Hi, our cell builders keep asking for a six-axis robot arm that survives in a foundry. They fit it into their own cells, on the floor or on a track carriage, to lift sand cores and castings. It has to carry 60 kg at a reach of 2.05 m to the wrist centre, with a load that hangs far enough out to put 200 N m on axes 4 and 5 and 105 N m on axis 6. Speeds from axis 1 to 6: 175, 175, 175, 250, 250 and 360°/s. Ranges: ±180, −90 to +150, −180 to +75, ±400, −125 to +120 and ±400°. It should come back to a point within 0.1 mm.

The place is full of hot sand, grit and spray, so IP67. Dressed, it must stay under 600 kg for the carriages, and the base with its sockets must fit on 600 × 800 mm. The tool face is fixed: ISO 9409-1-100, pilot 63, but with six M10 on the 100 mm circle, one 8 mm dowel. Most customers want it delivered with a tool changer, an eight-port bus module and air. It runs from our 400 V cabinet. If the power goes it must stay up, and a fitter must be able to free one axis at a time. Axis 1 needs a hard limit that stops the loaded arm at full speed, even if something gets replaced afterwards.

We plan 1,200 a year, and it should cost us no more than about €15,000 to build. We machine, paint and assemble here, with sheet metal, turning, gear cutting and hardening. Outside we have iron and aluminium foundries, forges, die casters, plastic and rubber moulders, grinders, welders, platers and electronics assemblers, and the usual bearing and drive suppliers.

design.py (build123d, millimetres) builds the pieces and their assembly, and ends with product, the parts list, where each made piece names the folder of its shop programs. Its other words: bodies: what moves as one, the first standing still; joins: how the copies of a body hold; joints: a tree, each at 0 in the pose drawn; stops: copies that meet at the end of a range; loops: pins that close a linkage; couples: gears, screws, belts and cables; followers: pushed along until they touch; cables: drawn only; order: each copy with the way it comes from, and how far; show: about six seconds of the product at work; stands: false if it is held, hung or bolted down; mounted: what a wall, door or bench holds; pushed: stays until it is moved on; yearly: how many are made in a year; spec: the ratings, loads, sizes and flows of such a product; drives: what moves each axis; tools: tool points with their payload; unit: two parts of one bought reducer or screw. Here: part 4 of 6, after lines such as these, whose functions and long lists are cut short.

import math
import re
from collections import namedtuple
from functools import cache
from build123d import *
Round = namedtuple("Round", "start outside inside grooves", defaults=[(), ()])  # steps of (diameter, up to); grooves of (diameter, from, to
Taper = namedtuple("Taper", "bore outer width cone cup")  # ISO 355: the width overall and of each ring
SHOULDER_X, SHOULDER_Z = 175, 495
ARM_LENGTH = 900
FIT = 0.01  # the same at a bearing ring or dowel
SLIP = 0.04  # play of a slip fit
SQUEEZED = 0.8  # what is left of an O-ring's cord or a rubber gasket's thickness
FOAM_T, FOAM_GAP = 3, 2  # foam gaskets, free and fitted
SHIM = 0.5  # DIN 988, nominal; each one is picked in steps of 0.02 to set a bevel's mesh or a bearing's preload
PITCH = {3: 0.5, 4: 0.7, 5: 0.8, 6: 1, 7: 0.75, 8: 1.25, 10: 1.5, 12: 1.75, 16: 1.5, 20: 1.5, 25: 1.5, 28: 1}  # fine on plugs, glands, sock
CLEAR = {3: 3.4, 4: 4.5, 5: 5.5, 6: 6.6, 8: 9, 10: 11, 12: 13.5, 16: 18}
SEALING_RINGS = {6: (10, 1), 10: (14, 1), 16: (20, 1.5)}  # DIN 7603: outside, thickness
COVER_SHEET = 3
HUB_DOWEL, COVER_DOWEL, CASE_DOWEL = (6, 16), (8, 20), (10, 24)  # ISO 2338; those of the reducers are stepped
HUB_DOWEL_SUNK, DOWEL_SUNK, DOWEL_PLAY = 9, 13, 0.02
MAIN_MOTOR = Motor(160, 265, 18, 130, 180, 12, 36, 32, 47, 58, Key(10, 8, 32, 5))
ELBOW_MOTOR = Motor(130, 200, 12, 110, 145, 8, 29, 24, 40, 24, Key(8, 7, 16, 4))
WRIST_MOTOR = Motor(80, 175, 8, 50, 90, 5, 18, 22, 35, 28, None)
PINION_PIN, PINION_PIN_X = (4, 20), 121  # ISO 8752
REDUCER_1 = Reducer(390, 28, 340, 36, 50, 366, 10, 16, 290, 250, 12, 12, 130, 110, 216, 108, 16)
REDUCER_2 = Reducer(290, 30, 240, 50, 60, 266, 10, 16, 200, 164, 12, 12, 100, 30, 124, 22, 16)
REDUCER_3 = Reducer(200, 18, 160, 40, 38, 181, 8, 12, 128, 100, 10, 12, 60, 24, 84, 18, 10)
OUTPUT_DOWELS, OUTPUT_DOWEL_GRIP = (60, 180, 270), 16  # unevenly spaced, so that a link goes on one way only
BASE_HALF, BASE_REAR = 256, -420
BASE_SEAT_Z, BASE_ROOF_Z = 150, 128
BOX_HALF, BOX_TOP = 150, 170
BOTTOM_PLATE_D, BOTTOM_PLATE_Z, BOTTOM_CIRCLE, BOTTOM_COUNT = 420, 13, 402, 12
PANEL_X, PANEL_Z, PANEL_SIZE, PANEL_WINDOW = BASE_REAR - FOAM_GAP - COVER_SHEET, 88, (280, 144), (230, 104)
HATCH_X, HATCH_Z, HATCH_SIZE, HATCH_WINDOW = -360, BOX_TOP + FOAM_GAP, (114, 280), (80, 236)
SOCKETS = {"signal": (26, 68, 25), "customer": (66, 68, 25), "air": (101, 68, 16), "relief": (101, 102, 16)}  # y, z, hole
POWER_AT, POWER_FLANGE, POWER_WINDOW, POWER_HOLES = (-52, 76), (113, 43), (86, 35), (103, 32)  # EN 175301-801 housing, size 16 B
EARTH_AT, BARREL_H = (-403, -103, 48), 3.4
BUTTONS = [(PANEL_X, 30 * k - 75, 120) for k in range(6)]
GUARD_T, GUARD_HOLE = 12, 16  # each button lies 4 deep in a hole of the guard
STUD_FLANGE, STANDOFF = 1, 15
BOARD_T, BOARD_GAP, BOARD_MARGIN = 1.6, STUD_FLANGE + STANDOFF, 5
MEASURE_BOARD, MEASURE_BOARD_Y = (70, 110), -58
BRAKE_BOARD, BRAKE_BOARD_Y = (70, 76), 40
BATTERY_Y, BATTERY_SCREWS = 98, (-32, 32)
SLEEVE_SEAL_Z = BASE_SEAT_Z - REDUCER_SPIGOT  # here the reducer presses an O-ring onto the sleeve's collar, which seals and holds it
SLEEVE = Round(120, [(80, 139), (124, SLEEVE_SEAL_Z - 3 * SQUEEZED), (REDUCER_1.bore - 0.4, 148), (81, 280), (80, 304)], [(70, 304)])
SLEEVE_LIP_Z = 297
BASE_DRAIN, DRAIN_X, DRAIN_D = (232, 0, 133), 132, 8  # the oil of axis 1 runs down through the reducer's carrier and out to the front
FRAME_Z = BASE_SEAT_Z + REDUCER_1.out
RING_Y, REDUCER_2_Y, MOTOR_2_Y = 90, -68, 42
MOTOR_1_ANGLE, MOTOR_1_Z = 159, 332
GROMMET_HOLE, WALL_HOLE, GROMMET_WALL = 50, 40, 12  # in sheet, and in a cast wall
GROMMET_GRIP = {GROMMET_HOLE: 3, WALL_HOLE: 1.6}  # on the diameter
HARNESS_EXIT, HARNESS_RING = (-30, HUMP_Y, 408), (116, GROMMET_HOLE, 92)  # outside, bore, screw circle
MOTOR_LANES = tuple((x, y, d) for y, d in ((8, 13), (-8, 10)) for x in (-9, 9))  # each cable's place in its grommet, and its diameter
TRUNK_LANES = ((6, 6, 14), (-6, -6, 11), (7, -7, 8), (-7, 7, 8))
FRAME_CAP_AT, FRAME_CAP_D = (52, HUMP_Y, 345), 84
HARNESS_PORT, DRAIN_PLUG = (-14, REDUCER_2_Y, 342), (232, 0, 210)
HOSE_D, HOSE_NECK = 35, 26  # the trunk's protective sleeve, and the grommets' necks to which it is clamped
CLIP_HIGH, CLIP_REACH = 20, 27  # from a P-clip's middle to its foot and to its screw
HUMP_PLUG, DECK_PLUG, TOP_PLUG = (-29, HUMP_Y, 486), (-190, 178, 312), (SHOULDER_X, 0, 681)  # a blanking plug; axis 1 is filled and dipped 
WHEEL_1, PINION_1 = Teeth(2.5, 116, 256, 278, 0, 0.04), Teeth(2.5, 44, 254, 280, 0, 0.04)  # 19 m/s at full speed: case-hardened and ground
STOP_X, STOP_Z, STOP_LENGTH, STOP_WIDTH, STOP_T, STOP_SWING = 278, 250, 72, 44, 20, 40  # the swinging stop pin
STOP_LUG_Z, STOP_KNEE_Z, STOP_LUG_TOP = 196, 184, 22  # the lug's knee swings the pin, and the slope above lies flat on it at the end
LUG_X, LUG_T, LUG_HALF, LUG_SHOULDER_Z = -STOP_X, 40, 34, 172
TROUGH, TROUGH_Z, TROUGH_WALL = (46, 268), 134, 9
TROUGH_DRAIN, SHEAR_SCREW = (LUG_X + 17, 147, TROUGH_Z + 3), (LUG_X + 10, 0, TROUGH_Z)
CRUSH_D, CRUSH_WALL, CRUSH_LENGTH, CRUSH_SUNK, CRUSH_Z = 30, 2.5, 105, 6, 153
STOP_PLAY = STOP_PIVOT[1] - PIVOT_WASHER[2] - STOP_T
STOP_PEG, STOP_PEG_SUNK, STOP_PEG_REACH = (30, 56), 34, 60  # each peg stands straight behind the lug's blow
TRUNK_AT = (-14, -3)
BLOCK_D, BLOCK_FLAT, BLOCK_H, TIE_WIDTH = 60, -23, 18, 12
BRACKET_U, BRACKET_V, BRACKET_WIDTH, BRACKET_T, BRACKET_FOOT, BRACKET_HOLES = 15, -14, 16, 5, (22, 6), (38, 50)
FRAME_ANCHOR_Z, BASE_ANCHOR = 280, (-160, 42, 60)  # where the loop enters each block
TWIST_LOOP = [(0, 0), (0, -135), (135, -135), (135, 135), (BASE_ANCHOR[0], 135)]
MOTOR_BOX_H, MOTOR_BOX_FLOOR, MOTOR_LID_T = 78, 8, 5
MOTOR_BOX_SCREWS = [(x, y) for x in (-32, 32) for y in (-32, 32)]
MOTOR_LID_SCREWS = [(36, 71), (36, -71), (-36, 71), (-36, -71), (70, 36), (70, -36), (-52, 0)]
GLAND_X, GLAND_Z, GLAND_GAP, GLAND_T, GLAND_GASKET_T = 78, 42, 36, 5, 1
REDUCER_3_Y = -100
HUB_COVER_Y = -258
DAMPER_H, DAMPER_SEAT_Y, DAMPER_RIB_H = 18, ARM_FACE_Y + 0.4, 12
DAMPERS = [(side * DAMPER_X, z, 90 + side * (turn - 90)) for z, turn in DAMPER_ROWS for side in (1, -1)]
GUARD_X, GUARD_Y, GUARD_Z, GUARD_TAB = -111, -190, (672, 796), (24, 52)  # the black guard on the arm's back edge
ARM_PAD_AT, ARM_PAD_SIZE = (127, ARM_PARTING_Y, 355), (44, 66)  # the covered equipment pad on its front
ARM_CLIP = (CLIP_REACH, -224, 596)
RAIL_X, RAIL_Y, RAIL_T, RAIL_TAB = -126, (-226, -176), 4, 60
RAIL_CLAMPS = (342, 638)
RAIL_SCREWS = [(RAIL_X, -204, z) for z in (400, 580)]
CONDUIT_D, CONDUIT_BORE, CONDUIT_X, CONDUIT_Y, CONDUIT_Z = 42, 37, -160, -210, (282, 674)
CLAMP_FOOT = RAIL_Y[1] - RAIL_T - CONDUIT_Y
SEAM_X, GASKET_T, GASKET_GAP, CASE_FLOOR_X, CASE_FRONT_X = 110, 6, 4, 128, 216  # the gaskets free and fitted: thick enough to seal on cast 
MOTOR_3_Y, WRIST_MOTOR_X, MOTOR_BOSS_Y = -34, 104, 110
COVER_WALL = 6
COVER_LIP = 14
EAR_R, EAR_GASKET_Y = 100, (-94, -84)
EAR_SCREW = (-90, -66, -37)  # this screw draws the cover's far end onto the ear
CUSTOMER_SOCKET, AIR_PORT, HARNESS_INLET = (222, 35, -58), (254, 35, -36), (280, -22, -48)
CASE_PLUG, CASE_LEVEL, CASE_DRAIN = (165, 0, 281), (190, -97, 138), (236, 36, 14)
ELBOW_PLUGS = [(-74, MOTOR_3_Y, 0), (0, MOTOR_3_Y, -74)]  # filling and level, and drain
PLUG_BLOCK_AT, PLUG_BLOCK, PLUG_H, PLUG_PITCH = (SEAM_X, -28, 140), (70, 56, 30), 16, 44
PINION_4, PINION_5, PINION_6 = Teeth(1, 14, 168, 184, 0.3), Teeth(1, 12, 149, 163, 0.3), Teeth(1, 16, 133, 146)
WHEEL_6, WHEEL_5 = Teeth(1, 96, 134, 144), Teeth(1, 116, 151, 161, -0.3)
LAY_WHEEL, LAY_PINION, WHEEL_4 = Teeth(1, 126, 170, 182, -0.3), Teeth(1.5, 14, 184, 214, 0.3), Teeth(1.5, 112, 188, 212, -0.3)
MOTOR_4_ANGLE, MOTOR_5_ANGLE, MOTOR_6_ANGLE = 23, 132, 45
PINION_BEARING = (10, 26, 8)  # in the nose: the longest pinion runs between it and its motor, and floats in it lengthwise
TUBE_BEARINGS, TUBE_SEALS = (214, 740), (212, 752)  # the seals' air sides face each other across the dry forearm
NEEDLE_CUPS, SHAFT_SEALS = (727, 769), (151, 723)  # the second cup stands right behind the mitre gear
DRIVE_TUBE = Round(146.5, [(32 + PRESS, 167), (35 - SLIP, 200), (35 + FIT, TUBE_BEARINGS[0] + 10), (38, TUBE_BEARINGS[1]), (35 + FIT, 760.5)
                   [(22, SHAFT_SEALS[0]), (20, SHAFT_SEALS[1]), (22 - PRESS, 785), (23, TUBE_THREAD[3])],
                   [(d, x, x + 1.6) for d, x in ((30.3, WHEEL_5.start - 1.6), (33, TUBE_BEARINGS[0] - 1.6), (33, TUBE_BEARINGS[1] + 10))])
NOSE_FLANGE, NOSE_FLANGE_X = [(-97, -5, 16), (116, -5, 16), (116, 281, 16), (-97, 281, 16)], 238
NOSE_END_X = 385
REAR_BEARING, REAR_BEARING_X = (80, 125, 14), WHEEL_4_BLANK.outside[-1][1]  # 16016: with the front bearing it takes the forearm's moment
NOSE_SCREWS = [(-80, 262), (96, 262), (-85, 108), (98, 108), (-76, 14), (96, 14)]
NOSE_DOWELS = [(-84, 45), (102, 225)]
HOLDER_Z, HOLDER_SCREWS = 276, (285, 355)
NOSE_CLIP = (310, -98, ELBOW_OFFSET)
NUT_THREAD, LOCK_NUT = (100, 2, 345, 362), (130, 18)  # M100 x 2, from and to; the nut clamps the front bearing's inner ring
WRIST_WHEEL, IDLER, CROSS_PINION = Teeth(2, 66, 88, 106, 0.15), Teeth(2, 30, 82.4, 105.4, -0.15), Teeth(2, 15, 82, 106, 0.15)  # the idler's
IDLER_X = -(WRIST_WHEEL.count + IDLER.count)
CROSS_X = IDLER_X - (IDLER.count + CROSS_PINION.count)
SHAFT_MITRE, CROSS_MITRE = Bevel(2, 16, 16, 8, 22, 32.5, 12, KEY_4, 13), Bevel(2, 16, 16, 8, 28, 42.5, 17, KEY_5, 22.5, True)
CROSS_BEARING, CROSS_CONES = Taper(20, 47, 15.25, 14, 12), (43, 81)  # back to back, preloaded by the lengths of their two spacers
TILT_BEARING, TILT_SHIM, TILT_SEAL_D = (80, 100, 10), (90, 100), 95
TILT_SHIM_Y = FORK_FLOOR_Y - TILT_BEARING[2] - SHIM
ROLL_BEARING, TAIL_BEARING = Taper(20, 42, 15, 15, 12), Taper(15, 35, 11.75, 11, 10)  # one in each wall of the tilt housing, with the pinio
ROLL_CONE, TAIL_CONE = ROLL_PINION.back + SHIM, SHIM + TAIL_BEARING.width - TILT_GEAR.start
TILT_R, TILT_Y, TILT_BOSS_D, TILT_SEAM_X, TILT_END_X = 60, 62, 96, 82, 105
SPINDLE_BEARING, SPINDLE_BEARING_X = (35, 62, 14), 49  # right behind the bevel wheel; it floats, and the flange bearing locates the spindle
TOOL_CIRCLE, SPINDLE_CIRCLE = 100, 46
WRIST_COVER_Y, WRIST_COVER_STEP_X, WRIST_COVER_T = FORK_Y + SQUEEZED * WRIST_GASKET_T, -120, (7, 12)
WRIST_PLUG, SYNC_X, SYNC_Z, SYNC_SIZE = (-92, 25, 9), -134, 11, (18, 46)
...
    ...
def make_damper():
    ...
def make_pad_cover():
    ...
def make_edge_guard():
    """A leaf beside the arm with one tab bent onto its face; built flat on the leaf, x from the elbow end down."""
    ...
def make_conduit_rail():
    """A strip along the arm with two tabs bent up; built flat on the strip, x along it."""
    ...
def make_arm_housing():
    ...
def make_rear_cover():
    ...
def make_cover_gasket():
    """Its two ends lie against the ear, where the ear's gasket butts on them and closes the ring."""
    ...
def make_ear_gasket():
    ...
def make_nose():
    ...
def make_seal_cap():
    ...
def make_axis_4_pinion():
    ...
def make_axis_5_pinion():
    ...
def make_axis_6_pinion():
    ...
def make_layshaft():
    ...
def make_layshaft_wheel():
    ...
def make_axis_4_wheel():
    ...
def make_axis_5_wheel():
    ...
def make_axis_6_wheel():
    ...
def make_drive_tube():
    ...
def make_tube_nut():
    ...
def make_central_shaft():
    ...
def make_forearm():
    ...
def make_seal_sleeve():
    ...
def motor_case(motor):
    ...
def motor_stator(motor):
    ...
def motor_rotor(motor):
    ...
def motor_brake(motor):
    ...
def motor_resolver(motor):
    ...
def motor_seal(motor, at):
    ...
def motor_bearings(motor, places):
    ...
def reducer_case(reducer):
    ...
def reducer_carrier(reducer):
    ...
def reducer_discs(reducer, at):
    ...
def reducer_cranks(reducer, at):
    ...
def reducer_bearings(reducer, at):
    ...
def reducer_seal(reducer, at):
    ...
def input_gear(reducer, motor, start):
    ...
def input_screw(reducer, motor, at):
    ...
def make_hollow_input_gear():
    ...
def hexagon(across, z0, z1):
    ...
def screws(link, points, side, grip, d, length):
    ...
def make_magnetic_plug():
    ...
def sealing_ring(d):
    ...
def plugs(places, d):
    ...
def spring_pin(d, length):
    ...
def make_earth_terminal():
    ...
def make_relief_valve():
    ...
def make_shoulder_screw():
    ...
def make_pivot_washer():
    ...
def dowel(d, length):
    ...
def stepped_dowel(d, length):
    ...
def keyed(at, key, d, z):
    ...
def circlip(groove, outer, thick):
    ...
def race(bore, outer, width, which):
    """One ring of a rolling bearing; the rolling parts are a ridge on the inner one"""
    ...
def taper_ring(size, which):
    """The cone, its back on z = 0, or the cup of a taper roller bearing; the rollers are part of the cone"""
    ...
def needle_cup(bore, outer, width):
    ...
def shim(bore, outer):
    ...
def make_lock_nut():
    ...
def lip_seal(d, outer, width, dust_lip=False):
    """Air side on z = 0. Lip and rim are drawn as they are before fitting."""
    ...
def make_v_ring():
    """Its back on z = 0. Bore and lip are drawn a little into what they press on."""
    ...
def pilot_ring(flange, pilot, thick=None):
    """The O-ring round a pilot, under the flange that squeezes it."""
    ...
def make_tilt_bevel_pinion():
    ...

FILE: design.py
@cache
def gland(thread, bore):
    with BuildPart() as body:
        add(revolved([(0, -GLAND_T), (thread, -GLAND_T), (thread, 0), (thread + 4, 0), (thread + 4, 20, 4), (0, 20)]))
        add([hexagon(thread + 6, 0, 4), hexagon(thread + 6, 7, 15)])
        add(tube(bore, 0, -10, 20), mode=Mode.SUBTRACT)
    return body.part


@cache
def grommet(hole, wall, lanes, neck=4):
    """Its neck, above z = 0, seals and grips each cable; a tapered lip catches behind the wall. The slits that let the cables in are left out"""
    with BuildPart() as rubber:
        waist = hole + GROMMET_GRIP[hole]
        add(revolved([(0, -2), (hole - 5, -2), (hole - 5, -wall - 3), (hole - 1, -wall - 3), (waist + 1.4, -wall), (waist, -wall), (waist, 0), (hole + 8, 0), (hole + 8, 4, 2), (0, 4)]))
        add(tube(HOSE_D, 0, 0, neck))
        add([tube(d, 0, -2, neck, (x, y, 0)) for x, y, d in lanes], mode=Mode.SUBTRACT)
    return rubber.part


@cache
def make_hose_clip():
    """It squeezes the sleeve's end and the grommet's neck onto the cables; the sleeve is drawn up to the neck only"""
    with BuildPart() as clip:
        add(tube(HOSE_D + 1.2, 0, 0, 12))
        add(prism(oblong(HOSE_D / 2, HOSE_D / 2 + 9, 0, 12, 3), "Y", -10, 10))
        add(tube(HOSE_D - 0.4, 0, 0, 12), mode=Mode.SUBTRACT)
    return clip.part


def make_harness_tie():
    with BuildPart() as tie:
        with BuildSketch():
            add([block_outline(0.1), outline(oblong(-5, 5, BLOCK_FLAT - 4, BLOCK_FLAT + 1, 1))])
            add(block_outline(-0.2), mode=Mode.SUBTRACT)
        extrude(amount=TIE_WIDTH)
    return tie.part


@cache
def make_p_clip():
    """The screw's hole is on the origin, and the harness runs along y."""
    with BuildPart() as clip:
        add([prism(disc(-CLIP_REACH, CLIP_HIGH, 2 * CLIP_HIGH - 0.2), "Y", -7.5, 7.5), prism(oblong(-CLIP_REACH, 7, 0, 2, 0), "Y", -7.5, 7.5)])
        add([prism(disc(-CLIP_REACH, CLIP_HIGH, HOSE_D), "Y", -8, 8), tube(6.4, 0, 0, 2)], mode=Mode.SUBTRACT)
    return clip.part


def make_power_socket():
    long, wide = POWER_WINDOW
    with BuildPart() as housing:
        with BuildSketch():
            RectangleRounded(*POWER_FLANGE, 4)
            holes(corners_of(POWER_HOLES, 0), CLEAR[4])
        extrude(amount=4)
        for grow, start, end, mode in ((3.5, 4, 29, Mode.ADD), (-0.5, -22, 0, Mode.ADD), (-1, 14, 29, Mode.SUBTRACT)):  # shell, insert, mouth
            add(prism(oblong(-long / 2 - grow, long / 2 + grow, -wide / 2 - grow, wide / 2 + grow, 4), "Z", start, end), mode=mode)
    return housing.part


@cache
def make_socket_nut():
    with BuildPart() as nut:
        add(hexagon(7, 0, 3.2))
        add(tube(4, 0, 0, 3.2), mode=Mode.SUBTRACT)
    return nut.part


@cache
def panel_socket(d):
    with BuildPart() as body:
        add(turned(Round(-22, [(d, 0), (d + 12, 4), (d + 2, 24)])))
        add(tube(d - 4, d - 10, 10, 24), mode=Mode.SUBTRACT)
    return body.part


@cache
def panel_nut(d):
    with BuildPart() as nut:
        add(hexagon(round(1.1 * d + 2.5), 0, 3 * PITCH[d]))
        add(tube(d, 0, 0, 3 * PITCH[d]), mode=Mode.SUBTRACT)
    return nut.part


@cache
def make_push_button():
    return turned(Round(-17, [(10, -COVER_SHEET), (7, 4), (4, 8)]))


@cache
def make_standoff():
    with BuildPart() as standoff:
        add(hexagon(5.5, 0, STANDOFF))
        add(tube(3, 0, 0, STANDOFF), mode=Mode.SUBTRACT)
    return standoff.part


@cache
def make_weld_stud():
    return revolved([(0, 0), (4.5, 0), (4.5, STUD_FLANGE), (3, STUD_FLANGE), (3, 6), (0, 6)])


@cache
def make_cover_spacer():
    return tube(10, 6.4, 0, GASKET_GAP)


def make_rubber_washer():
    return tube(18, 6, 0, GASKET_GAP / SQUEEZED)


def make_battery():
    with BuildPart() as battery:
        with BuildSketch():
            RectangleRounded(74, 20, 3)
            holes([(x, 0) for x in BATTERY_SCREWS], 3.2)
        extrude(amount=BOARD_T)
        add(prism(oblong(-9, 9, 0, 18, 6), "X", -26, 26))
    return battery.part


def make_plug_block():
    """The keyed plugs at which the harness parts to the four upper motors."""
    with BuildPart() as block:
        wide, long, high = PLUG_BLOCK
        add(prism(oblong(-wide / 2, wide / 2, -long / 2, long / 2, 3), "Z", 0, high))
        for x, half in ((PLUG_PITCH / 2, 27), (-PLUG_PITCH / 2, 18)):  # power and brakes, 3 x 7 poles at 7.5; resolvers
            add(prism(oblong(x - 12.5, x + 12.5, -half, half, 2), "Z", high, high + PLUG_H))
        add([tube(CLEAR[6], 0, 0, high, (x, y, 0)) for x, y in PLUG_BLOCK_HOLES], mode=Mode.SUBTRACT)
    return block.part


@cache
def cable_plug(thread, d, length):
    with BuildPart() as plug:
        add(revolved([(0, -8), (thread, -8), (thread, 0), (d, 0), (d, 0.25 * length), (d - 3, 0.27 * length), (d - 1, 0.35 * length), (d - 1, 0.7 * length), (0.55 * d, length), (0, length)]))
    return plug.part


@cache
def conduit(length):
    """A straight run of corrugated conduit, NW 36."""
    crests = [(CONDUIT_D - dip, z + step) for z in range(0, length, 8) for dip, step in ((0, 0), (0, 2), (2, 4.5), (2, 5.5))]
    return revolved([(CONDUIT_BORE, 0), *crests, (CONDUIT_D, length), (CONDUIT_BORE, length)])

PAST_BEND = Pos(DRESS_RADIUS, 0, DRESS_RUN[1]) * Rot(0, DRESS_BEND, 0) * Pos(-DRESS_RADIUS, 0, 0)


def make_wrist_conduit():
    start, end = DRESS_RUN
    with BuildPart() as hose:
        add(Pos(0, 0, start) * conduit(end - start))
        with BuildSketch(Plane.XY.offset(end)):
            Circle(CONDUIT_D / 2)
            Circle(CONDUIT_BORE / 2, mode=Mode.SUBTRACT)
        revolve(axis=Axis((DRESS_RADIUS, 0, end), (0, 1, 0)), revolution_arc=DRESS_BEND)
        add(PAST_BEND * conduit(DRESS_LENGTH))
    return hose.part


@cache
def make_wear_ring():
    """Two halves with a seam between them, and two sunk screws."""
    with BuildPart() as wear_ring:
        add(revolved([(CONDUIT_D, -22), (54, -22), (WEAR_RING_D, 0, 22), (54, 22), (CONDUIT_D, 22)]))
        Box(WEAR_RING_D, WEAR_RING_SEAM, 46, mode=Mode.SUBTRACT)
        add(revolved([(CONDUIT_D, -22), (50, -22), (WEAR_RING_D - 4, 0, 22), (50, 22), (CONDUIT_D, 22)]))
        for x in (WEAR_RING_SCREW, -WEAR_RING_SCREW):
            add(revolved([(0, 8), (3, 8), (3, 10), (7, 10), (7, 6), (9, 6), (9, 30), (0, 30)], (x, 0, 0), "+Y"), mode=Mode.SUBTRACT)
    return wear_ring.part


def make_conduit_tie():
    reach = (CONDUIT_D + TIED_D) / 2
    with BuildPart() as tie:
        with BuildSketch():
            add([link_outline(CONDUIT_D / 2 + 1.2, TIED_D / 2 + 1.4, reach), outline(oblong(-4, 4, reach + 4, reach + 10, 1))])
            add(link_outline(CONDUIT_D / 2, TIED_D / 2 + 0.1, reach), mode=Mode.SUBTRACT)
        extrude(amount=4.8)
    return tie.part


@cache
def make_conduit_clamp():
    with BuildPart() as clamp:
        add(tube(56, 0, -18, 18))
        add(prism(oblong(-20, 20, 0, CLAMP_FOOT, 2), "Z", -18, 18))
        add(prism(oblong(-44, -20, -9, 9, 4), "Z", -16, 16))  # the latch
        add(tube(CONDUIT_D, 0, -20, 20), mode=Mode.SUBTRACT)
        add([tube(6, 0, -7, 0, (x, CLAMP_FOOT, 0), "+Y") for x in (-9, 9)], mode=Mode.SUBTRACT)
    return clamp.part


SWIVEL = Pos(SWIVEL_AT) * Rot(0, 90 + SWIVEL_DIP, 0)


def make_conduit_holder():
    (x, y, z), (x0, x1) = SWIVEL_AT, HOLDER_SCREWS
    with BuildPart() as holder:
        add(prism(oblong(x0 - 22, x1 + 30, -28, 64, 4), "Z", HOLDER_Z, HOLDER_Z + 8))
        add(prism([(x0 - 22, HOLDER_Z), (x1 + 30, HOLDER_Z), (x1 + 12, HOLDER_Z + 100, 8), (x0 - 50, HOLDER_Z + 88, 8)], "Y", 36, 64))
        add(tube(40, 0, 58, 64, (x1 - 6, 0, HOLDER_Z + 52), "+Y"), mode=Mode.SUBTRACT)
        add(prism([(40, HOLDER_Z + 60), (64, HOLDER_Z + 60), (y, z - 30), (y - 20, z + 10), (40, HOLDER_Z + 86)], "X", x + 4, x + 30))
        add(revolved([(0, -26), (76, -26), (96, 0, 40), (76, 26), (0, 26)]).moved(SWIVEL))
        add(tube(54, 0, -60, 110).moved(SWIVEL), mode=Mode.SUBTRACT)
        add([tube(CLEAR[8], 0, 0, 8, (x, 0, HOLDER_Z)) for x in HOLDER_SCREWS], mode=Mode.SUBTRACT)
    return holder.part


def make_swivel_sleeve():
    with BuildPart() as sleeve:
        add(revolved([(CONDUIT_D, -42), (64, -42, 4), (64, -26), (54, -26), (54, 84), (62, 86), (62, 98, 3), (CONDUIT_D, 98)]))
        add(prism(oblong(-44, -25, 82, 98, 5), "Y", -9, 9))  # the ear of its clamping screw
        add(revolved([(0, 6), (3, 6), (3, 8), (7, 8), (7, 4), (9, 4), (9, 10), (0, 10)], (-37, 0, 90), "+Y"), mode=Mode.SUBTRACT)
    return sleeve.part


def make_fieldbus_module():
    length, width, height = MODULE_SIZE
    with BuildPart() as module:
        add(prism(oblong(-length / 2, length / 2, -width / 2, width / 2, 8), "Z", 0, 6))
        add(prism(oblong(6 - length / 2, length / 2 - 6, -width / 2, width / 2, 8), "Z", 0, height))
        add([tube(7, 0, 4, height, (x, s * width / 2, 0)) for x in range(-108, 109, 24) for s in (1, -1)], mode=Mode.SUBTRACT)
        for x in (7 - length / 2, length / 2 - 7):
            add([tube(CLEAR[6], 0, 0, 6, (x, 0, 0)), tube(13, 0, 6, height, (x, 0, 0))], mode=Mode.SUBTRACT)
        add([tube(12, 0, -9, 0, (x, y, height)) for x, y in MODULE_PORTS] + [tube(22, 0, -9, 0, (*POWER_PORT, height))], mode=Mode.SUBTRACT)
    return module.part


def make_air_valve():
    with BuildPart() as valve:
        add(prism(oblong(-20, 20, -20, 20, 4), "Z", 0, VALVE_H))
        add(tube(20, 0, -66, 42, (0, 0, 22), "+X"))
        add(revolved([(0, -10), (24, -10, 6), (24, 22), (18, 24), (18, 30), (28, 32), (28, 52), (18, 56), (18, 90), (0, 90)], (40, 0, 22), "-Y"))  # elbow and coupling
        add(revolved([(0, -42), (15, -42), (15, -26), (22, -24), (22, 24), (15, 26), (15, 46), (0, 46)], (-66, 0, 22), "-Y"))  # tee
        add(revolved([(0, 18), (34, 18), (34, 32, 4), (0, 32)], (0, 0, 20), "+Y"))  # knob
        add([tube(CLEAR[6], 0, 0, VALVE_H, (0, y, 0)) for y in (12, -12)], mode=Mode.SUBTRACT)
    return valve.part


def make_tool_changer():
    with BuildPart() as changer:
        add(turned(Round(-5, [(63 - SLIP, 0), (125, 20), (CHANGER_D, CHANGER_H)], grooves=[(CHANGER_D - 3, z, z + 1.5) for z in (28, 62)])))
        add(prism(oblong(CHANGER_SOCKET_Y - 30, -60, -30, 30, 10), "Z", 30, CHANGER_H - 4))  # the side module that takes the conduit
        add(tube(COVER_DOWEL[0] - FIT, 0, 0, 11, (*TOOL_DOWEL[0][:2], 0)), mode=Mode.SUBTRACT)
        for at in ring(ORIGIN, "+Z", TOOL_CIRCLE, 6, 30):
            add([tube(CLEAR[10], 0, 0, 15, at), tube(18, 0, 15, CHANGER_H, at)], mode=Mode.SUBTRACT)
    return changer.part


# ======== Where the turning parts stand, each turned so that its teeth mesh ========
REDUCER_1_AT, CARRIER_1_AT = FRAME * seat((0, 0, FRAME_Z), "-Z"), BASE * seat((0, 0, FRAME_Z), "-Z")
CASE_2_AT, CARRIER_2_AT = FRAME * seat(REDUCER_2_AT, "-Y"), ARM * seat((0, REDUCER_2_Y, 0), "-Y")
CASE_3_AT, CARRIER_3_AT = ELBOW * seat((0, REDUCER_3_Y, 0), "-Y"), ARM * seat((0, REDUCER_3_Y, ARM_LENGTH), "-Y")
MAIN_MOTORS = [FRAME * seat(MOTOR_1_AT, "+Z", 90), FRAME * seat(MOTOR_2_AT, "+Y", 180)]
ROTOR_1_TURN = meshed(0, WHEEL_1, PINION_1, MOTOR_1_ANGLE)
MAIN_ROTORS = [FRAME * seat(MOTOR_1_AT, "+Z", ROTOR_1_TURN), FRAME * seat(MOTOR_2_AT, "+Y")]
MOTOR_BOXES = [at * Pos(0, 0, MAIN_MOTOR.length) for at in MAIN_MOTORS]
GLAND_PLATES = [at * seat((GLAND_X + SQUEEZED * GLAND_GASKET_T, 0, GLAND_Z), "+X") for at in MOTOR_BOXES]
MOTOR_3 = ELBOW * seat((0, MOTOR_3_Y, 0), "+Y")
WRIST_MOTORS = [ELBOW * seat(at, "-X") for at in WRIST_MOTORS_AT]
ALONG = FORE * seat(ORIGIN, "+X")  # z runs along the forearm
SHAFT_TURN = 180 / SHAFT_MITRE.count
SHAFT_AT = ALONG * Rot(0, 0, SHAFT_TURN)
LAY_TURN = meshed(0, WHEEL_4, LAY_PINION, -90)
LAY_AT = ELBOW * seat((0, 0, LAY_Z), "+X", LAY_TURN)
PINION_TURNS = [meshed(LAY_TURN, LAY_WHEEL, PINION_4, MOTOR_4_ANGLE), meshed(0, WHEEL_5, PINION_5, MOTOR_5_ANGLE), meshed(SHAFT_TURN, WHEEL_6, PINION_6, MOTOR_6_ANGLE)]
PINIONS_AT = [ELBOW * seat((0, y, z), "+X", turn) for (_, y, z), turn in zip(WRIST_MOTORS_AT, PINION_TURNS)]
WRIST_ROTORS = [at * Rot(0, 0, -turn) for at, turn in zip(WRIST_MOTORS, PINION_TURNS)]
CHEEKS = [WRIST * seat(ORIGIN, side) for side in ("+Y", "-Y")]  # z runs outward along axis 5
CROSS_AT = [at * Pos(CROSS_X, 0, 0) for at in CHEEKS]
IDLERS_AT = [at * Pos(IDLER_X, 0, 0) * Rot(0, 0, 180 / IDLER.count) for at in CHEEKS]
NOSE_AT = TILT * seat(ORIGIN, "+X")
SPINDLE_AT = NOSE_AT * Rot(0, 0, ROLL_TURN)
HATCH = BASE * Pos(HATCH_X, 0, HATCH_Z)
ANCHORS = [BASE * seats([BASE_ANCHOR], "+Y", -BLOCK_H)[0], FRAME * Pos(0, 0, FRAME_ANCHOR_Z)]  # z runs up the harness
ON_PANEL = {name: BASE * seat((PANEL_X, y, z), "-X") for name, (y, z, _) in SOCKETS.items()}
BEHIND_PANEL = {name: BASE * seat((PANEL_X + COVER_SHEET, y, z), "+X") for name, (y, z, _) in SOCKETS.items()}
EARTH = BASE * seat(EARTH_AT, "-X", -90)
STRAP_ENDS = [ELBOW * seat(STRAP_ON_PLATE, "+Y"), ELBOW * seat(STRAP_ON_SHELF, "+Z", 180)]
FOAM = Pos(0, 0, (FOAM_GAP - FOAM_T) / 2)  # gaskets are drawn at their free thickness
OIL_PLUGS = [*[FRAME * at for at in seats(RECESS_PLUGS_AT[:2] + [HUMP_PLUG], "+Y") + [seat(DECK_PLUG, "+Z"), seat(DRAIN_PLUG, "-Z")]],
             ELBOW * seat(CASE_PLUG, "+Z"), ELBOW * seat(CASE_LEVEL, "-Y"), ELBOW * seat(CASE_DRAIN, "+X"), BASE * seat(BASE_DRAIN, "+X")]
MAGNETIC_PLUGS = [FRAME * seat(RECESS_PLUGS_AT[2], "+Y"), FRAME * seat(TOP_PLUG, "+Z")]
SMALL_PLUGS = [*[at * Pos(0, 0, WRIST_COVER_Y) * Pos(WRIST_PLUG) for at in CHEEKS], *[ELBOW * at for at in seats(ELBOW_PLUGS, "+Y")]]
RAIL_AT = ARM * Location(Plane((RAIL_X, RAIL_Y[0], 0), x_dir=(0, 0, 1), z_dir=(-1, 0, 0)))
GUARD_AT = ARM * Location(Plane((GUARD_X, GUARD_Y, GUARD_Z[1]), x_dir=(0, 0, -1), z_dir=(1, 0, 0)))
CLAMP_SCREWS = [(CONDUIT_X + x, RAIL_Y[1], z) for z in RAIL_CLAMPS for x in (-9, 9)]
DRESS = ELBOW * SWIVEL * PAST_BEND
BOOM_END = ELBOW * seat(BOOM[-1], "-X") * Pos(0, 0, -56)
MODULE_TOP = ELBOW * Pos(MODULE_AT) * Pos(0, 0, MODULE_SIZE[2])
BEARINGS = {  # bore, outside, width, and where each one stands
    "Forearm front": ((100, 150, 20), [ALONG * Pos(0, 0, NOSE_END_X - 20)]),
    "Forearm rear": (REAR_BEARING, [ALONG * Pos(0, 0, REAR_BEARING_X)]),
    "Drive tube": ((35, 55, 10), [ALONG * Pos(0, 0, x) for x in TUBE_BEARINGS]),
    "Central shaft": ((12, 28, 8), [ALONG * Pos(0, 0, CASE_FLOOR_X - 8)]),
    "Layshaft": ((15, 35, 11), [LAY_AT * Pos(0, 0, x) for x in (CASE_FLOOR_X - 11, CASE_FRONT_X)]),
    "Pinion": (PINION_BEARING, [ELBOW * seat(PINION_SEAT, "+X")]),
    "Cross shaft": (CROSS_BEARING, [at * seat((0, 0, y), side) for at in CROSS_AT for y, side in zip(CROSS_CONES, ("+Z", "-Z"))]),
    "Tilt": (TILT_BEARING, [at * Pos(0, 0, TILT_SHIM_Y + SHIM) for at in CHEEKS]),
    "Flange": ((70, 100, 13), [NOSE_AT * Pos(0, 0, TILT_END_X - 13)]),
    "Spindle": (SPINDLE_BEARING, [NOSE_AT * Pos(0, 0, SPINDLE_BEARING_X)]),
    "Roll shaft": (ROLL_BEARING, [CHEEKS[1] * Pos(0, 0, ROLL_CONE)]),
    "Roll tail": (TAIL_BEARING, [CHEEKS[1] * seat((0, 0, TAIL_CONE), "-Z")])}
LINKS = {"base": BASE, "frame": FRAME, "lower arm": ARM, "arm housing": ELBOW, "forearm": WRIST, "flange": NOSE_AT}


def world(link, point):
    return [round(c, 3) for c in (link * Pos(point)).position]


def heading(link, way):
    return [round(c, 6) for c in (link * Pos(WAY.get(way, way))).position - link.position]


def on(body, *points, at=None):
    return [(body, Vector(world(at or LINKS[body], p))) for p in points]


def beside(route, offset, link=BASE):
    """The corners of a cable that runs along a route, a little off its middle."""
    offset, corners = Vector(heading(link, offset)), []
    ways = [(b - a).normalized() for (_, a), (_, b) in zip(route, route[1:])]
    for (body, point), come, go in zip(route, ways[:1] + ways, ways + ways[-1:]):
        mitre = offset - come * (offset.dot(come + go) / come.dot(come + go))
        offset = mitre - go * mitre.dot(go)
        corners.append((body, point + mitre))
    return corners


NECK_END_Y, LOOP_Y, NOSE_RUN = HUB_COVER_Y - COVER_SHEET - HOSE_NECK, -350, (NOSE_CLIP[1] - CLIP_HIGH, NOSE_CLIP[2] - CLIP_REACH)
SHOULDER_LOOP = (on("frame", *lifted([HARNESS_PORT], "-Y", HOSE_NECK), (HARNESS_PORT[0], LOOP_Y, HARNESS_PORT[2]), (SHOULDER_X, LOOP_Y, SHOULDER_Z))
                 + on("lower arm", (0, NECK_END_Y, 0)))
ARM_RUN = on("lower arm", *[(0, ARM_CLIP[1] + CLIP_HIGH, z) for z in (0, 70, ARM_CLIP[2], ARM_LENGTH - 70, ARM_LENGTH)])
ELBOW_LOOP = (on("lower arm", (0, NECK_END_Y, ARM_LENGTH))
              + on("arm housing", (0, LOOP_Y, 0), (190, LOOP_Y, NOSE_RUN[1]), *[(NOSE_CLIP[0] + x, *NOSE_RUN) for x in (-100, -10, 10, 80)],
                   (NOSE_CLIP[0] + 80, *HARNESS_INLET[1:]), *lifted([HARNESS_INLET], "+X", HOSE_NECK)))
BASE_LOOP = (on("frame", (0, 0, FRAME_ANCHOR_Z - 10)) + on("base", (0, 0, SLEEVE.start + 10), *[(x, y, BASE_ANCHOR[2]) for x, y in TWIST_LOOP])
             + on("base", (0, 0, BLOCK_H + 10), ORIGIN, at=ANCHORS[0]))
TRUNK = (on("frame", (*TRUNK_AT, FRAME_ANCHOR_Z + BLOCK_H), (*TRUNK_AT, HARNESS_PORT[2]), HARNESS_PORT) + SHOULDER_LOOP
         + on("lower arm", (0, HUB_COVER_Y, 0)) + ARM_RUN + on("lower arm", (0, HUB_COVER_Y, ARM_LENGTH)) + ELBOW_LOOP + on("arm housing", *lifted([HARNESS_INLET], "+X", 3)))


def on_trunk(link, at, side):
    """The place of a grommet, turned so that its holes take the trunk's cables."""
    place, (u, v, _) = link * seat(at, side), TRUNK_LANES[0]
    x, y, _ = min(((place.inverse() * Pos(point)).position for _, point in beside(TRUNK, (u, v, 0))), key=abs)
    return place * Rot(0, 0, math.degrees(math.atan2(y, x) - math.atan2(v, u)))


WALL_GROMMETS = [on_trunk(FRAME, HARNESS_PORT, "-Y"), on_trunk(ELBOW, HARNESS_INLET, "+X")]
HUB_GROMMETS = [on_trunk(ARM, (0, HUB_COVER_Y - COVER_SHEET, z), "-Y") for z in (0, ARM_LENGTH)]


def races(name, which):
    size, places = BEARINGS[name]
    return [at * (taper_ring(size, which) if isinstance(size, Taper) else race(*size, which)) for at in places]


def dowels(link, points, side, size=CASE_DOWEL, sunk=DOWEL_SUNK, kind=dowel):
    return [link * at * kind(*size) for at in seats(points, side, -sunk)]


def each(places, piece):
    return [at * piece for at in places]


if __name__ == "__main__":
    assembly = Compound(children=[
        BASE * make_base(),  # Base-1
        BASE * seat((0, 0, BOTTOM_PLATE_Z), "-Z") * FOAM * make_bottom_gasket(),  # Bottom gasket-1
        BASE * seat((0, 0, BOTTOM_PLATE_Z - FOAM_GAP), "-Z") * make_bottom_plate(),  # Bottom plate-1
        *screws(BASE, BOTTOM_SCREWS, "-Z", FOAM_GAP + COVER_SHEET, 6, 12),  # Bottom plate screw
        EARTH * make_earth_terminal(),  # Earth terminal-1
        *screws(BASE, [EARTH_AT], "-X", 1, 6, 10),  # Earth screw
        BASE * seat((BASE_REAR, 0, PANEL_Z), "-X") * FOAM * make_panel_gasket(),  # Panel gasket-1
        BASE * seat((PANEL_X + COVER_SHEET, 0, PANEL_Z), "-X") * make_connector_plate(),  # Connector plate-1
        *screws(BASE, PANEL_SCREWS[:3], "-X", FOAM_GAP + COVER_SHEET, 6, 12),  # Connector plate screw
        BASE * seat((PANEL_X, 0, PANEL_Z), "-X") * make_button_guard(),  # Button guard-1
        *screws(BASE, PANEL_SCREWS[3:], "-X", FOAM_GAP + COVER_SHEET + GUARD_T, 6, 25),  # Button guard screw
        BASE * seat((PANEL_X, *POWER_AT), "-X") * make_power_socket(),  # Power socket-1
        *screws(BASE, POWER_SCREWS, "-X", 4, 4, 12),  # Power socket screw
        *[ON_PANEL[name] * panel_socket(25) for name in ("signal", "customer")],  # Signal socket
        ON_PANEL["air"] * panel_socket(16),  # Air bulkhead-1
        ON_PANEL["relief"] * make_relief_valve(),  # Relief valve-1
        *[BASE * at * make_push_button() for at in seats(BUTTONS, "-X")],  # Brake release button
        *[BASE * at * make_socket_nut() for at in seats(POWER_SCREWS, "+X", COVER_SHEET)],  # Power socket nut
        *[BEHIND_PANEL[name] * panel_nut(25) for name in ("signal", "customer")],  # Signal socket nut
        *[BEHIND_PANEL[name] * panel_nut(16) for name in ("air", "relief")],  # Bulkhead nut
        *[BASE * at * panel_nut(7) for at in seats(BUTTONS, "-X")],  # Button nut
        BASE * Pos(HATCH_X, 0, BOX_TOP) * FOAM * make_hatch_gasket(),  # Hatch gasket-1
        HATCH * make_board_cover(),  # Board cover-1
        *screws(BASE, HATCH_SCREWS, "+Z", FOAM_GAP + COVER_SHEET, 6, 12),  # Board cover screw
        *[HATCH * seat((x, y, 0), "-Z") * make_weld_stud() for x, y in BOARD_POSTS],  # Weld stud
        *[HATCH * seat((x, y, -STUD_FLANGE), "-Z") * make_standoff() for x, y in BOARD_POSTS],  # Standoff
        HATCH * seat((0, MEASURE_BOARD_Y, -BOARD_GAP), "-Z") * make_measurement_board(),  # Measurement board-1
        HATCH * seat((0, BRAKE_BOARD_Y, -BOARD_GAP), "-Z") * make_brake_board(),  # Brake board-1
        HATCH * seat((0, BATTERY_Y, -BOARD_GAP), "-Z") * make_battery(),  # Battery-1
        *screws(HATCH, [(x, y, -BOARD_GAP) for x, y in BOARD_POSTS], "-Z", BOARD_T, 3, 8),  # Board screw
        BASE * make_cable_sleeve(),  # Cable sleeve-1
        pilot_ring(BASE * Pos(0, 0, SLEEVE_SEAL_Z), REDUCER_1.bore, 3),  # Sleeve O-ring-1
        pilot_ring(BASE * Pos(DRAIN_X, 0, BASE_SEAT_Z), DRAIN_D + 2),  # Drain O-ring-1
        *dowels(BASE, OUTPUT_1_DOWELS, "+Z", (REDUCER_1.dowel, 2 * OUTPUT_DOWEL_GRIP), OUTPUT_DOWEL_GRIP, stepped_dowel),  # Output dowel
        BASE * seat((LUG_X - LUG_T / 2, 0, 0), "+X") * make_stop_lug(),  # Stop lug-1
        *each([BASE * seat((LUG_X, s * (LUG_HALF - CRUSH_SUNK), CRUSH_Z), side, 90) for side, s in (("+Y", 1), ("-Y", -1))], make_crush_tube()),  # Crush tube
        *screws(BASE, [SHEAR_SCREW], "+Z", STOP_LUG_Z - TROUGH_Z, 6, 70),  # Shear screw
        ANCHORS[0] * seat((BRACKET_U, BRACKET_V + BRACKET_T, BLOCK_H), "-Y", 180) * make_base_bracket(),  # Base bracket-1
        *screws(BASE, BASE_ANCHOR_SCREWS, "-Z", BRACKET_T, 6, 16),  # Base bracket screw
        ANCHORS[1] * seat((BRACKET_U, BRACKET_V + BRACKET_T, 0), "-Y") * make_frame_bracket(),  # Frame bracket-1
        *[FRAME * at * sealing_ring(6) for at in seats(FRAME_ANCHOR_SCREWS, "-Y")],  # Bracket sealing ring
        *screws(FRAME, FRAME_ANCHOR_SCREWS, "-Y", SEALING_RINGS[6][1], 6, 60),  # Frame bracket screw
        *each(ANCHORS, make_harness_block()),  # Harness block
        *each([at * Pos(0, 0, (BLOCK_H - TIE_WIDTH) / 2) for at in ANCHORS], make_harness_tie()),  # Harness tie

        REDUCER_1_AT * reducer_case(REDUCER_1),  # Reducer 1 case-1
        pilot_ring(REDUCER_1_AT, REDUCER_1.pilot),  # Axis 1 O-ring-1
        REDUCER_1_AT * make_v_ring(),  # V-ring-1
        *dowels(FRAME, CASE_1_DOWEL, "-Z", kind=stepped_dowel),  # Case dowel
        *reducer_bearings(REDUCER_1, REDUCER_1_AT),  # Reducer 1 main bearing
        reducer_seal(REDUCER_1, REDUCER_1_AT),  # Reducer 1 seal-1
        CARRIER_1_AT * reducer_carrier(REDUCER_1),  # Reducer 1 carrier-1
        *reducer_discs(REDUCER_1, CARRIER_1_AT),  # Reducer 1 disc
        *reducer_cranks(REDUCER_1, CARRIER_1_AT),  # Reducer 1 crank
        REDUCER_1_AT * make_hollow_input_gear(),  # Reducer 1 input gear-1
        FRAME * make_axis_1_wheel(),  # Axis 1 wheel-1
        *screws(FRAME, WHEEL_1_CUTS["+Z"][0].at, "+Z", 0, 6, 20),  # Axis 1 wheel screw
        *screws(FRAME, CASE_1_SCREWS, "-Z", REDUCER_1.flange, 10, 45),  # Reducer 1 case screw
        *screws(BASE, OUTPUT_1_SCREWS, "-Z", 0, 12, 40),  # Reducer 1 output screw
        FRAME * make_frame(),  # Frame-1
        FRAME * seat((0, 0, SLEEVE_LIP_Z), "-Z") * lip_seal(80, 100, 10),  # Sleeve seal-1
        FRAME * seat((STOP_X + STOP_PLAY / 2, 0, STOP_Z), "+X") * make_stop_pin(),  # Stop pin-1
        FRAME * seat((STOP_X, 0, STOP_Z), "+X") * make_shoulder_screw(),  # Stop pivot-1
        FRAME * seat((STOP_X + STOP_PLAY + STOP_T, 0, STOP_Z), "+X") * make_pivot_washer(),  # Pivot washer-1
        *each([FRAME * at for at in seats(STOP_PEGS, "+X", -STOP_PEG_SUNK)], make_stop_peg()),  # Stop peg
        *each([FRAME * at for at in seats(STOP_PEGS, "+X")], make_stop_buffer()),  # Stop buffer
        *each(OIL_PLUGS + MAGNETIC_PLUGS, sealing_ring(16)),  # Sealing ring
        *plugs(OIL_PLUGS, 16),  # Oil plug
        *[at * Pos(0, 0, SEALING_RINGS[16][1]) * make_magnetic_plug() for at in MAGNETIC_PLUGS],  # Magnetic plug
        FRAME * seat(HARNESS_EXIT, "+Y") * make_harness_ring(),  # Harness ring-1
        FRAME * seats([HARNESS_EXIT], "+Y", COVER_SHEET)[0] * grommet(GROMMET_HOLE, COVER_SHEET, MOTOR_LANES),  # Motor cable grommet-1

        *each(WALL_GROMMETS, grommet(WALL_HOLE, GROMMET_WALL, TRUNK_LANES, HOSE_NECK)),  # Wall grommet
        *[at * Pos(0, 0, 10) * make_hose_clip() for at in WALL_GROMMETS + HUB_GROMMETS],  # Hose clip
        FRAME * seat(FRAME_CAP_AT, "+Y") * make_frame_cap(),  # Frame cap-1
        *screws(FRAME, RING_SCREWS + [FRAME_CAP_AT], "+Y", COVER_SHEET, 6, 12),  # Frame cover screw

        *each(MAIN_MOTORS, motor_case(MAIN_MOTOR)),  # Main motor case
        *each(MAIN_MOTORS, motor_stator(MAIN_MOTOR)),  # Main motor stator
        *each(MAIN_ROTORS, motor_rotor(MAIN_MOTOR)),  # Main motor rotor
        *each(MAIN_MOTORS, motor_brake(MAIN_MOTOR)),  # Main motor brake
        *each(MAIN_MOTORS, motor_resolver(MAIN_MOTOR)),  # Main motor resolver
        *[motor_seal(MAIN_MOTOR, at) for at in MAIN_MOTORS],  # Main motor seal
        *motor_bearings(MAIN_MOTOR, MAIN_MOTORS),  # Main motor bearing
        *[pilot_ring(at, MAIN_MOTOR.pilot) for at in MAIN_MOTORS],  # Main motor O-ring
        *screws(FRAME, MOTOR_1_SCREWS, "+Z", MAIN_MOTOR.flange, 12, 35),  # Main motor screw
        *screws(FRAME, MOTOR_2_SCREWS, "+Y", MAIN_MOTOR.flange, 12, 35),  # Main motor screw
        MAIN_ROTORS[0] * Pos(0, 0, -MOTOR_1_Z) * make_axis_1_pinion(),  # Axis 1 pinion-1
        *each(MOTOR_BOXES, make_motor_box()),  # Motor box
        *[s for at in MOTOR_BOXES for s in screws(at, MOTOR_BOX_SCREWS, "+Z", MOTOR_BOX_FLOOR - 1, 5, 16)],  # Motor box screw
        *each([at * Pos(0, 0, MOTOR_BOX_H) * FOAM for at in MOTOR_BOXES], make_lid_gasket()),  # Lid gasket
        *each([at * Pos(0, 0, MOTOR_BOX_H + FOAM_GAP) for at in MOTOR_BOXES], make_motor_lid()),  # Motor lid
        *each([at * Pos(0, 0, -(1 + SQUEEZED) * GLAND_GASKET_T / 2) for at in GLAND_PLATES], make_gland_gasket()),  # Gland gasket
        *[s for at in MOTOR_BOXES for s in screws(at, MOTOR_LID_SCREWS, "+Z", MOTOR_BOX_H + FOAM_GAP + MOTOR_LID_T, 5, 16)],  # Motor lid screw
        *each(GLAND_PLATES, make_gland_plate()),  # Gland plate
        *[s for at in MOTOR_BOXES for s in screws(at, GLAND_SCREWS, "+X", SQUEEZED * GLAND_GASKET_T + GLAND_T, 5, 16)],  # Gland plate screw
        *[at * Pos(GLAND_GAP / 2, 0, GLAND_T) * gland(20, 13) for at in GLAND_PLATES],  # Power gland
        *[at * Pos(-GLAND_GAP / 2, 0, GLAND_T) * gland(16, 10) for at in GLAND_PLATES],  # Signal gland

        CASE_2_AT * reducer_case(REDUCER_2),  # Reducer 2 case-1
        pilot_ring(CASE_2_AT, REDUCER_2.pilot),  # Axis 2 O-ring-1
        *reducer_bearings(REDUCER_2, CASE_2_AT),  # Reducer 2 main bearing
        reducer_seal(REDUCER_2, CASE_2_AT),  # Reducer 2 seal-1
        CARRIER_2_AT * reducer_carrier(REDUCER_2),  # Reducer 2 carrier-1
        *reducer_discs(REDUCER_2, CARRIER_2_AT),  # Reducer 2 disc
        *reducer_cranks(REDUCER_2, CARRIER_2_AT),  # Reducer 2 crank
        CASE_2_AT * input_gear(REDUCER_2, MAIN_MOTOR, -94),  # Reducer 2 input gear-1
        input_screw(REDUCER_2, MAIN_MOTOR, CASE_2_AT),  # Axis 2 input screw-1
        *dowels(FRAME, CASE_2_DOWEL, "-Y", kind=stepped_dowel),  # Case dowel
        *dowels(ARM, OUTPUT_2_DOWELS, "+Y", (REDUCER_2.dowel, 2 * OUTPUT_DOWEL_GRIP), OUTPUT_DOWEL_GRIP, stepped_dowel),  # Output dowel
        *screws(FRAME, CASE_2_SCREWS, "-Y", REDUCER_2.flange, 10, 50),  # Reducer 2 case screw
        *screws(ARM, OUTPUT_2_SCREWS, "-Y", 0, 12, 45),  # Reducer 2 output screw
        ARM * make_lower_arm(),  # Lower arm-1
        ARM * seat((0, HUB_COVER_Y, 0), "-Y") * make_root_cover(),  # Root cover-1
        ARM * seat((0, HUB_COVER_Y, ARM_LENGTH), "-Y") * make_elbow_cover(),  # Elbow cover-1
        *screws(ARM, ROOT_COVER_SCREWS + TOP_COVER_SCREWS, "-Y", COVER_SHEET, 6, 12),  # Hub cover screw
        *each(HUB_GROMMETS, grommet(GROMMET_HOLE, COVER_SHEET, TRUNK_LANES, HOSE_NECK)),  # Grommet
        *each([ARM * seat(ARM_CLIP, "+Y"), ELBOW * seat(NOSE_CLIP, "-Y", 90)], make_p_clip()),  # Harness clip
        *screws(ARM, [ARM_CLIP], "+Y", 2, 6, 12),  # Harness clip screw
        *screws(ELBOW, [NOSE_CLIP], "-Y", 2, 6, 12),  # Harness clip screw
        GUARD_AT * make_edge_guard(),  # Edge guard-1
        *screws(ARM, GUARD_SCREWS, "+Y", COVER_SHEET, 5, 10),  # Edge guard screw
        ARM * seat(ARM_PAD_AT, "+X") * make_pad_cover(),  # Pad cover-1
        *screws(ARM, ARM_PAD_SCREWS, "+X", COVER_SHEET, 5, 10),  # Pad cover screw
        *each([ARM * seat((x, DAMPER_SEAT_Y, z), "+Y", -turn) for x, z, turn in DAMPERS], make_damper()),  # Damper
        *screws(ARM, DAMPER_SCREWS, "+Y", 11, 6, 20),  # Damper screw
        RAIL_AT * make_conduit_rail(),  # Conduit rail-1
        *screws(ARM, RAIL_SCREWS, "-X", RAIL_T, 8, 16),  # Rail screw
        *[ARM * Pos(CONDUIT_X, CONDUIT_Y, z) * make_conduit_clamp() for z in RAIL_CLAMPS],  # Conduit clamp
        *screws(ARM, CLAMP_SCREWS, "+Y", 0, 6, 10),  # Clamp screw
        ARM * Pos(CONDUIT_X, CONDUIT_Y, CONDUIT_Z[0]) * conduit(CONDUIT_Z[1] - CONDUIT_Z[0]),  # Arm conduit-1

        CASE_3_AT * reducer_case(REDUCER_3),  # Reducer 3 case-1
        pilot_ring(CASE_3_AT, REDUCER_3.pilot),  # Axis 3 O-ring-1
        *reducer_bearings(REDUCER_3, CASE_3_AT),  # Reducer 3 main bearing
        reducer_seal(REDUCER_3, CASE_3_AT),  # Reducer 3 seal-1
        CARRIER_3_AT * reducer_carrier(REDUCER_3),  # Reducer 3 carrier-1
        *reducer_discs(REDUCER_3, CARRIER_3_AT),  # Reducer 3 disc
        *reducer_cranks(REDUCER_3, CARRIER_3_AT),  # Reducer 3 crank
        CASE_3_AT * input_gear(REDUCER_3, ELBOW_MOTOR, -60),  # Reducer 3 input gear-1
        input_screw(REDUCER_3, ELBOW_MOTOR, CASE_3_AT),  # Axis 3 input screw-1
        *dowels(ELBOW, CASE_3_DOWEL, "-Y", kind=stepped_dowel),  # Case dowel
        *dowels(ARM, OUTPUT_3_DOWELS, "+Y", (REDUCER_3.dowel, 2 * OUTPUT_DOWEL_GRIP), OUTPUT_DOWEL_GRIP, stepped_dowel),  # Elbow dowel
        *screws(ELBOW, CASE_3_SCREWS, "-Y", REDUCER_3.flange, 8, 35),  # Reducer 3 case screw
        *screws(ARM, OUTPUT_3_SCREWS, "-Y", 0, 10, 40),  # Reducer 3 output screw
        ELBOW * make_arm_housing(),  # Arm housing-1
        MOTOR_3 * motor_case(ELBOW_MOTOR),  # Elbow motor case-1
        MOTOR_3 * motor_stator(ELBOW_MOTOR),  # Elbow motor stator-1
        MOTOR_3 * motor_rotor(ELBOW_MOTOR),  # Elbow motor rotor-1
        MOTOR_3 * motor_brake(ELBOW_MOTOR),  # Elbow motor brake-1
        MOTOR_3 * motor_resolver(ELBOW_MOTOR),  # Elbow motor resolver-1
        motor_seal(ELBOW_MOTOR, MOTOR_3),  # Elbow motor seal-1
        *motor_bearings(ELBOW_MOTOR, [MOTOR_3]),  # Elbow motor bearing
        pilot_ring(MOTOR_3, ELBOW_MOTOR.pilot),  # Elbow motor O-ring-1
        *screws(ELBOW, MOTOR_3_SCREWS, "+Y", ELBOW_MOTOR.flange, 8, 25),  # Elbow motor screw
        *each(WRIST_MOTORS, motor_case(WRIST_MOTOR)),  # Wrist motor case
        *each(WRIST_MOTORS, motor_stator(WRIST_MOTOR)),  # Wrist motor stator
        *each(WRIST_ROTORS, motor_rotor(WRIST_MOTOR)),  # Wrist motor rotor
        *each(WRIST_MOTORS, motor_brake(WRIST_MOTOR)),  # Wrist motor brake
        *each(WRIST_MOTORS, motor_resolver(WRIST_MOTOR)),  # Wrist motor resolver
        *[motor_seal(WRIST_MOTOR, at) for at in WRIST_MOTORS],  # Wrist motor seal
        *motor_bearings(WRIST_MOTOR, WRIST_MOTORS),  # Wrist motor bearing
        *[pilot_ring(at, WRIST_MOTOR.pilot) for at in WRIST_MOTORS],  # Wrist motor O-ring
        *screws(ELBOW, WRIST_MOTOR_SCREWS, "-X", WRIST_MOTOR.flange, 5, 16),  # Wrist motor screw
        ELBOW * seat(PLUG_BLOCK_AT, "-X") * make_plug_block(),  # Plug block-1
        *screws(ELBOW, PLUG_BLOCK_SCREWS, "-X", PLUG_BLOCK[2], 6, 40),  # Plug block screw
        ELBOW * seat((SEAM_X - (GASKET_GAP + GASKET_T) / 2, 0, 0), "+X") * make_cover_gasket(),  # Cover gasket-1
        ELBOW * seat((0, EAR_GASKET_Y[1], 0), "-Y") * make_ear_gasket(),  # Ear gasket-1
        *[ELBOW * at * make_cover_spacer() for at in seats(REAR_SCREWS, "-X")],  # Cover spacer
        ELBOW * seats([EAR_SCREW], "-X", GASKET_GAP * (1 - 1 / SQUEEZED) / 2)[0] * make_rubber_washer(),  # Rubber washer-1
        ELBOW * make_rear_cover(),  # Rear cover-1
        *screws(ELBOW, REAR_SCREWS, "-X", GASKET_GAP + COVER_LIP, 6, 30),  # Rear cover screw
        *screws(ELBOW, [EAR_SCREW], "-X", GASKET_GAP + COVER_WALL, 6, 20),  # Ear screw

        PINIONS_AT[0] * make_axis_4_pinion(),  # Axis 4 pinion-1
        PINIONS_AT[1] * make_axis_5_pinion(),  # Axis 5 pinion-1
        PINIONS_AT[2] * make_axis_6_pinion(),  # Axis 6 pinion-1
        *[at * seat((PINION_PIN[1] / 2, 0, PINION_PIN_X), "+X") * spring_pin(*PINION_PIN) for at in PINIONS_AT],  # Pinion pin
        LAY_AT * make_layshaft(),  # Layshaft-1
        LAY_AT * make_layshaft_wheel(),  # Layshaft wheel-1
        keyed(LAY_AT, *LAY_KEY),  # Key 5x5-1
        *races("Layshaft", "inner"),  # Layshaft bearing inner ring
        *races("Layshaft", "outer"),  # Layshaft bearing outer ring
        *races("Pinion", "inner"),  # Pinion bearing inner ring
        *races("Pinion", "outer"),  # Pinion bearing outer ring
        ELBOW * make_nose(),  # Nose-1
        *screws(ELBOW, spots((NOSE_FLANGE_X - 2, 0, 0), "+X", NOSE_SCREWS), "+X", 0, 12, 45),  # Nose screw
        *dowels(ELBOW, spots((CASE_FRONT_X, 0, 0), "+X", NOSE_DOWELS), "+X"),  # Nose dowel
        ALONG * make_seal_cap(),  # Seal cap-1
        pilot_ring(ALONG * Pos(0, 0, NOSE_END_X), 150),  # Nose O-ring-1
        *screws(ALONG, SEAL_CAP_CUTS["+Z"][0].at, "+Z", 0, 6, 25),  # Seal cap screw
        FORE * seat((398, 0, 0), "-X") * lip_seal(110, 130, 12, True),  # Forearm seal-1
        FORE * make_forearm(),  # Forearm-1
        ALONG * make_seal_sleeve(),  # Seal sleeve-1
        *races("Forearm front", "inner"),  # Forearm front bearing inner ring
        *races("Forearm front", "outer"),  # Forearm front bearing outer ring
        ALONG * Pos(0, 0, NOSE_END_X - 20 - LOCK_NUT[1]) * make_lock_nut(),  # Forearm lock nut-1
        *races("Forearm rear", "inner"),  # Forearm rear bearing inner ring
        *races("Forearm rear", "outer"),  # Forearm rear bearing outer ring
        ALONG * make_axis_4_wheel(),  # Axis 4 wheel-1
        *screws(ALONG, WHEEL_4_CUTS["-Z"][0].at, "-Z", 0, 6, 20),  # Axis 4 wheel screw
        ALONG * make_drive_tube(),  # Drive tube-1
        *races("Drive tube", "inner"),  # Drive tube bearing inner ring
        *races("Drive tube", "outer"),  # Drive tube bearing outer ring
        *[ALONG * Pos(0, 0, x + 0.05) * circlip(33, 42, 1.5) for _, x, _ in DRIVE_TUBE.grooves[1:]],  # Tube circlip
        *[FORE * seat((x, 0, 0), side) * lip_seal(35, 55, 8) for x, side in zip(TUBE_SEALS, ("-X", "+X"))],  # Tube seal
        ALONG * make_axis_5_wheel(),  # Axis 5 wheel-1
        ALONG * Pos(0, 0, DRIVE_TUBE.grooves[0][1] + 0.05) * circlip(30.3, 38.5, 1.5),  # Wheel circlip-1
        *[keyed(ALONG, *key) for key in TUBE_KEYS],  # Key 6x6
        *[ALONG * Pos(0, 0, x) * needle_cup(16, 22, 16) for x in NEEDLE_CUPS],  # Shaft needle bearing
        *[FORE * seat((x, 0, 0), side) * lip_seal(16, 22, 4) for x, side in zip(SHAFT_SEALS, ("-X", "+X"))],  # Shaft seal
        ALONG * Pos(0, 0, DRIVE_TUBE.outside[-3][1]) * shim(32, 45),  # Tube shim-1
        WRIST * seat((CROSS_X, 0, 0), "-X") * make_tilt_bevel_pinion(),  # Tilt bevel pinion-1
        ALONG * make_tube_nut(),  # Tube nut-1
        SHAFT_AT * make_central_shaft(),  # Central shaft-1
        *races("Central shaft", "inner"),  # Central shaft bearing inner ring
        *races("Central shaft", "outer"),  # Central shaft bearing outer ring
        SHAFT_AT * make_axis_6_wheel(),  # Axis 6 wheel-1
        *[keyed(SHAFT_AT, *key) for key in CENTRAL_KEYS],  # Key 4x4
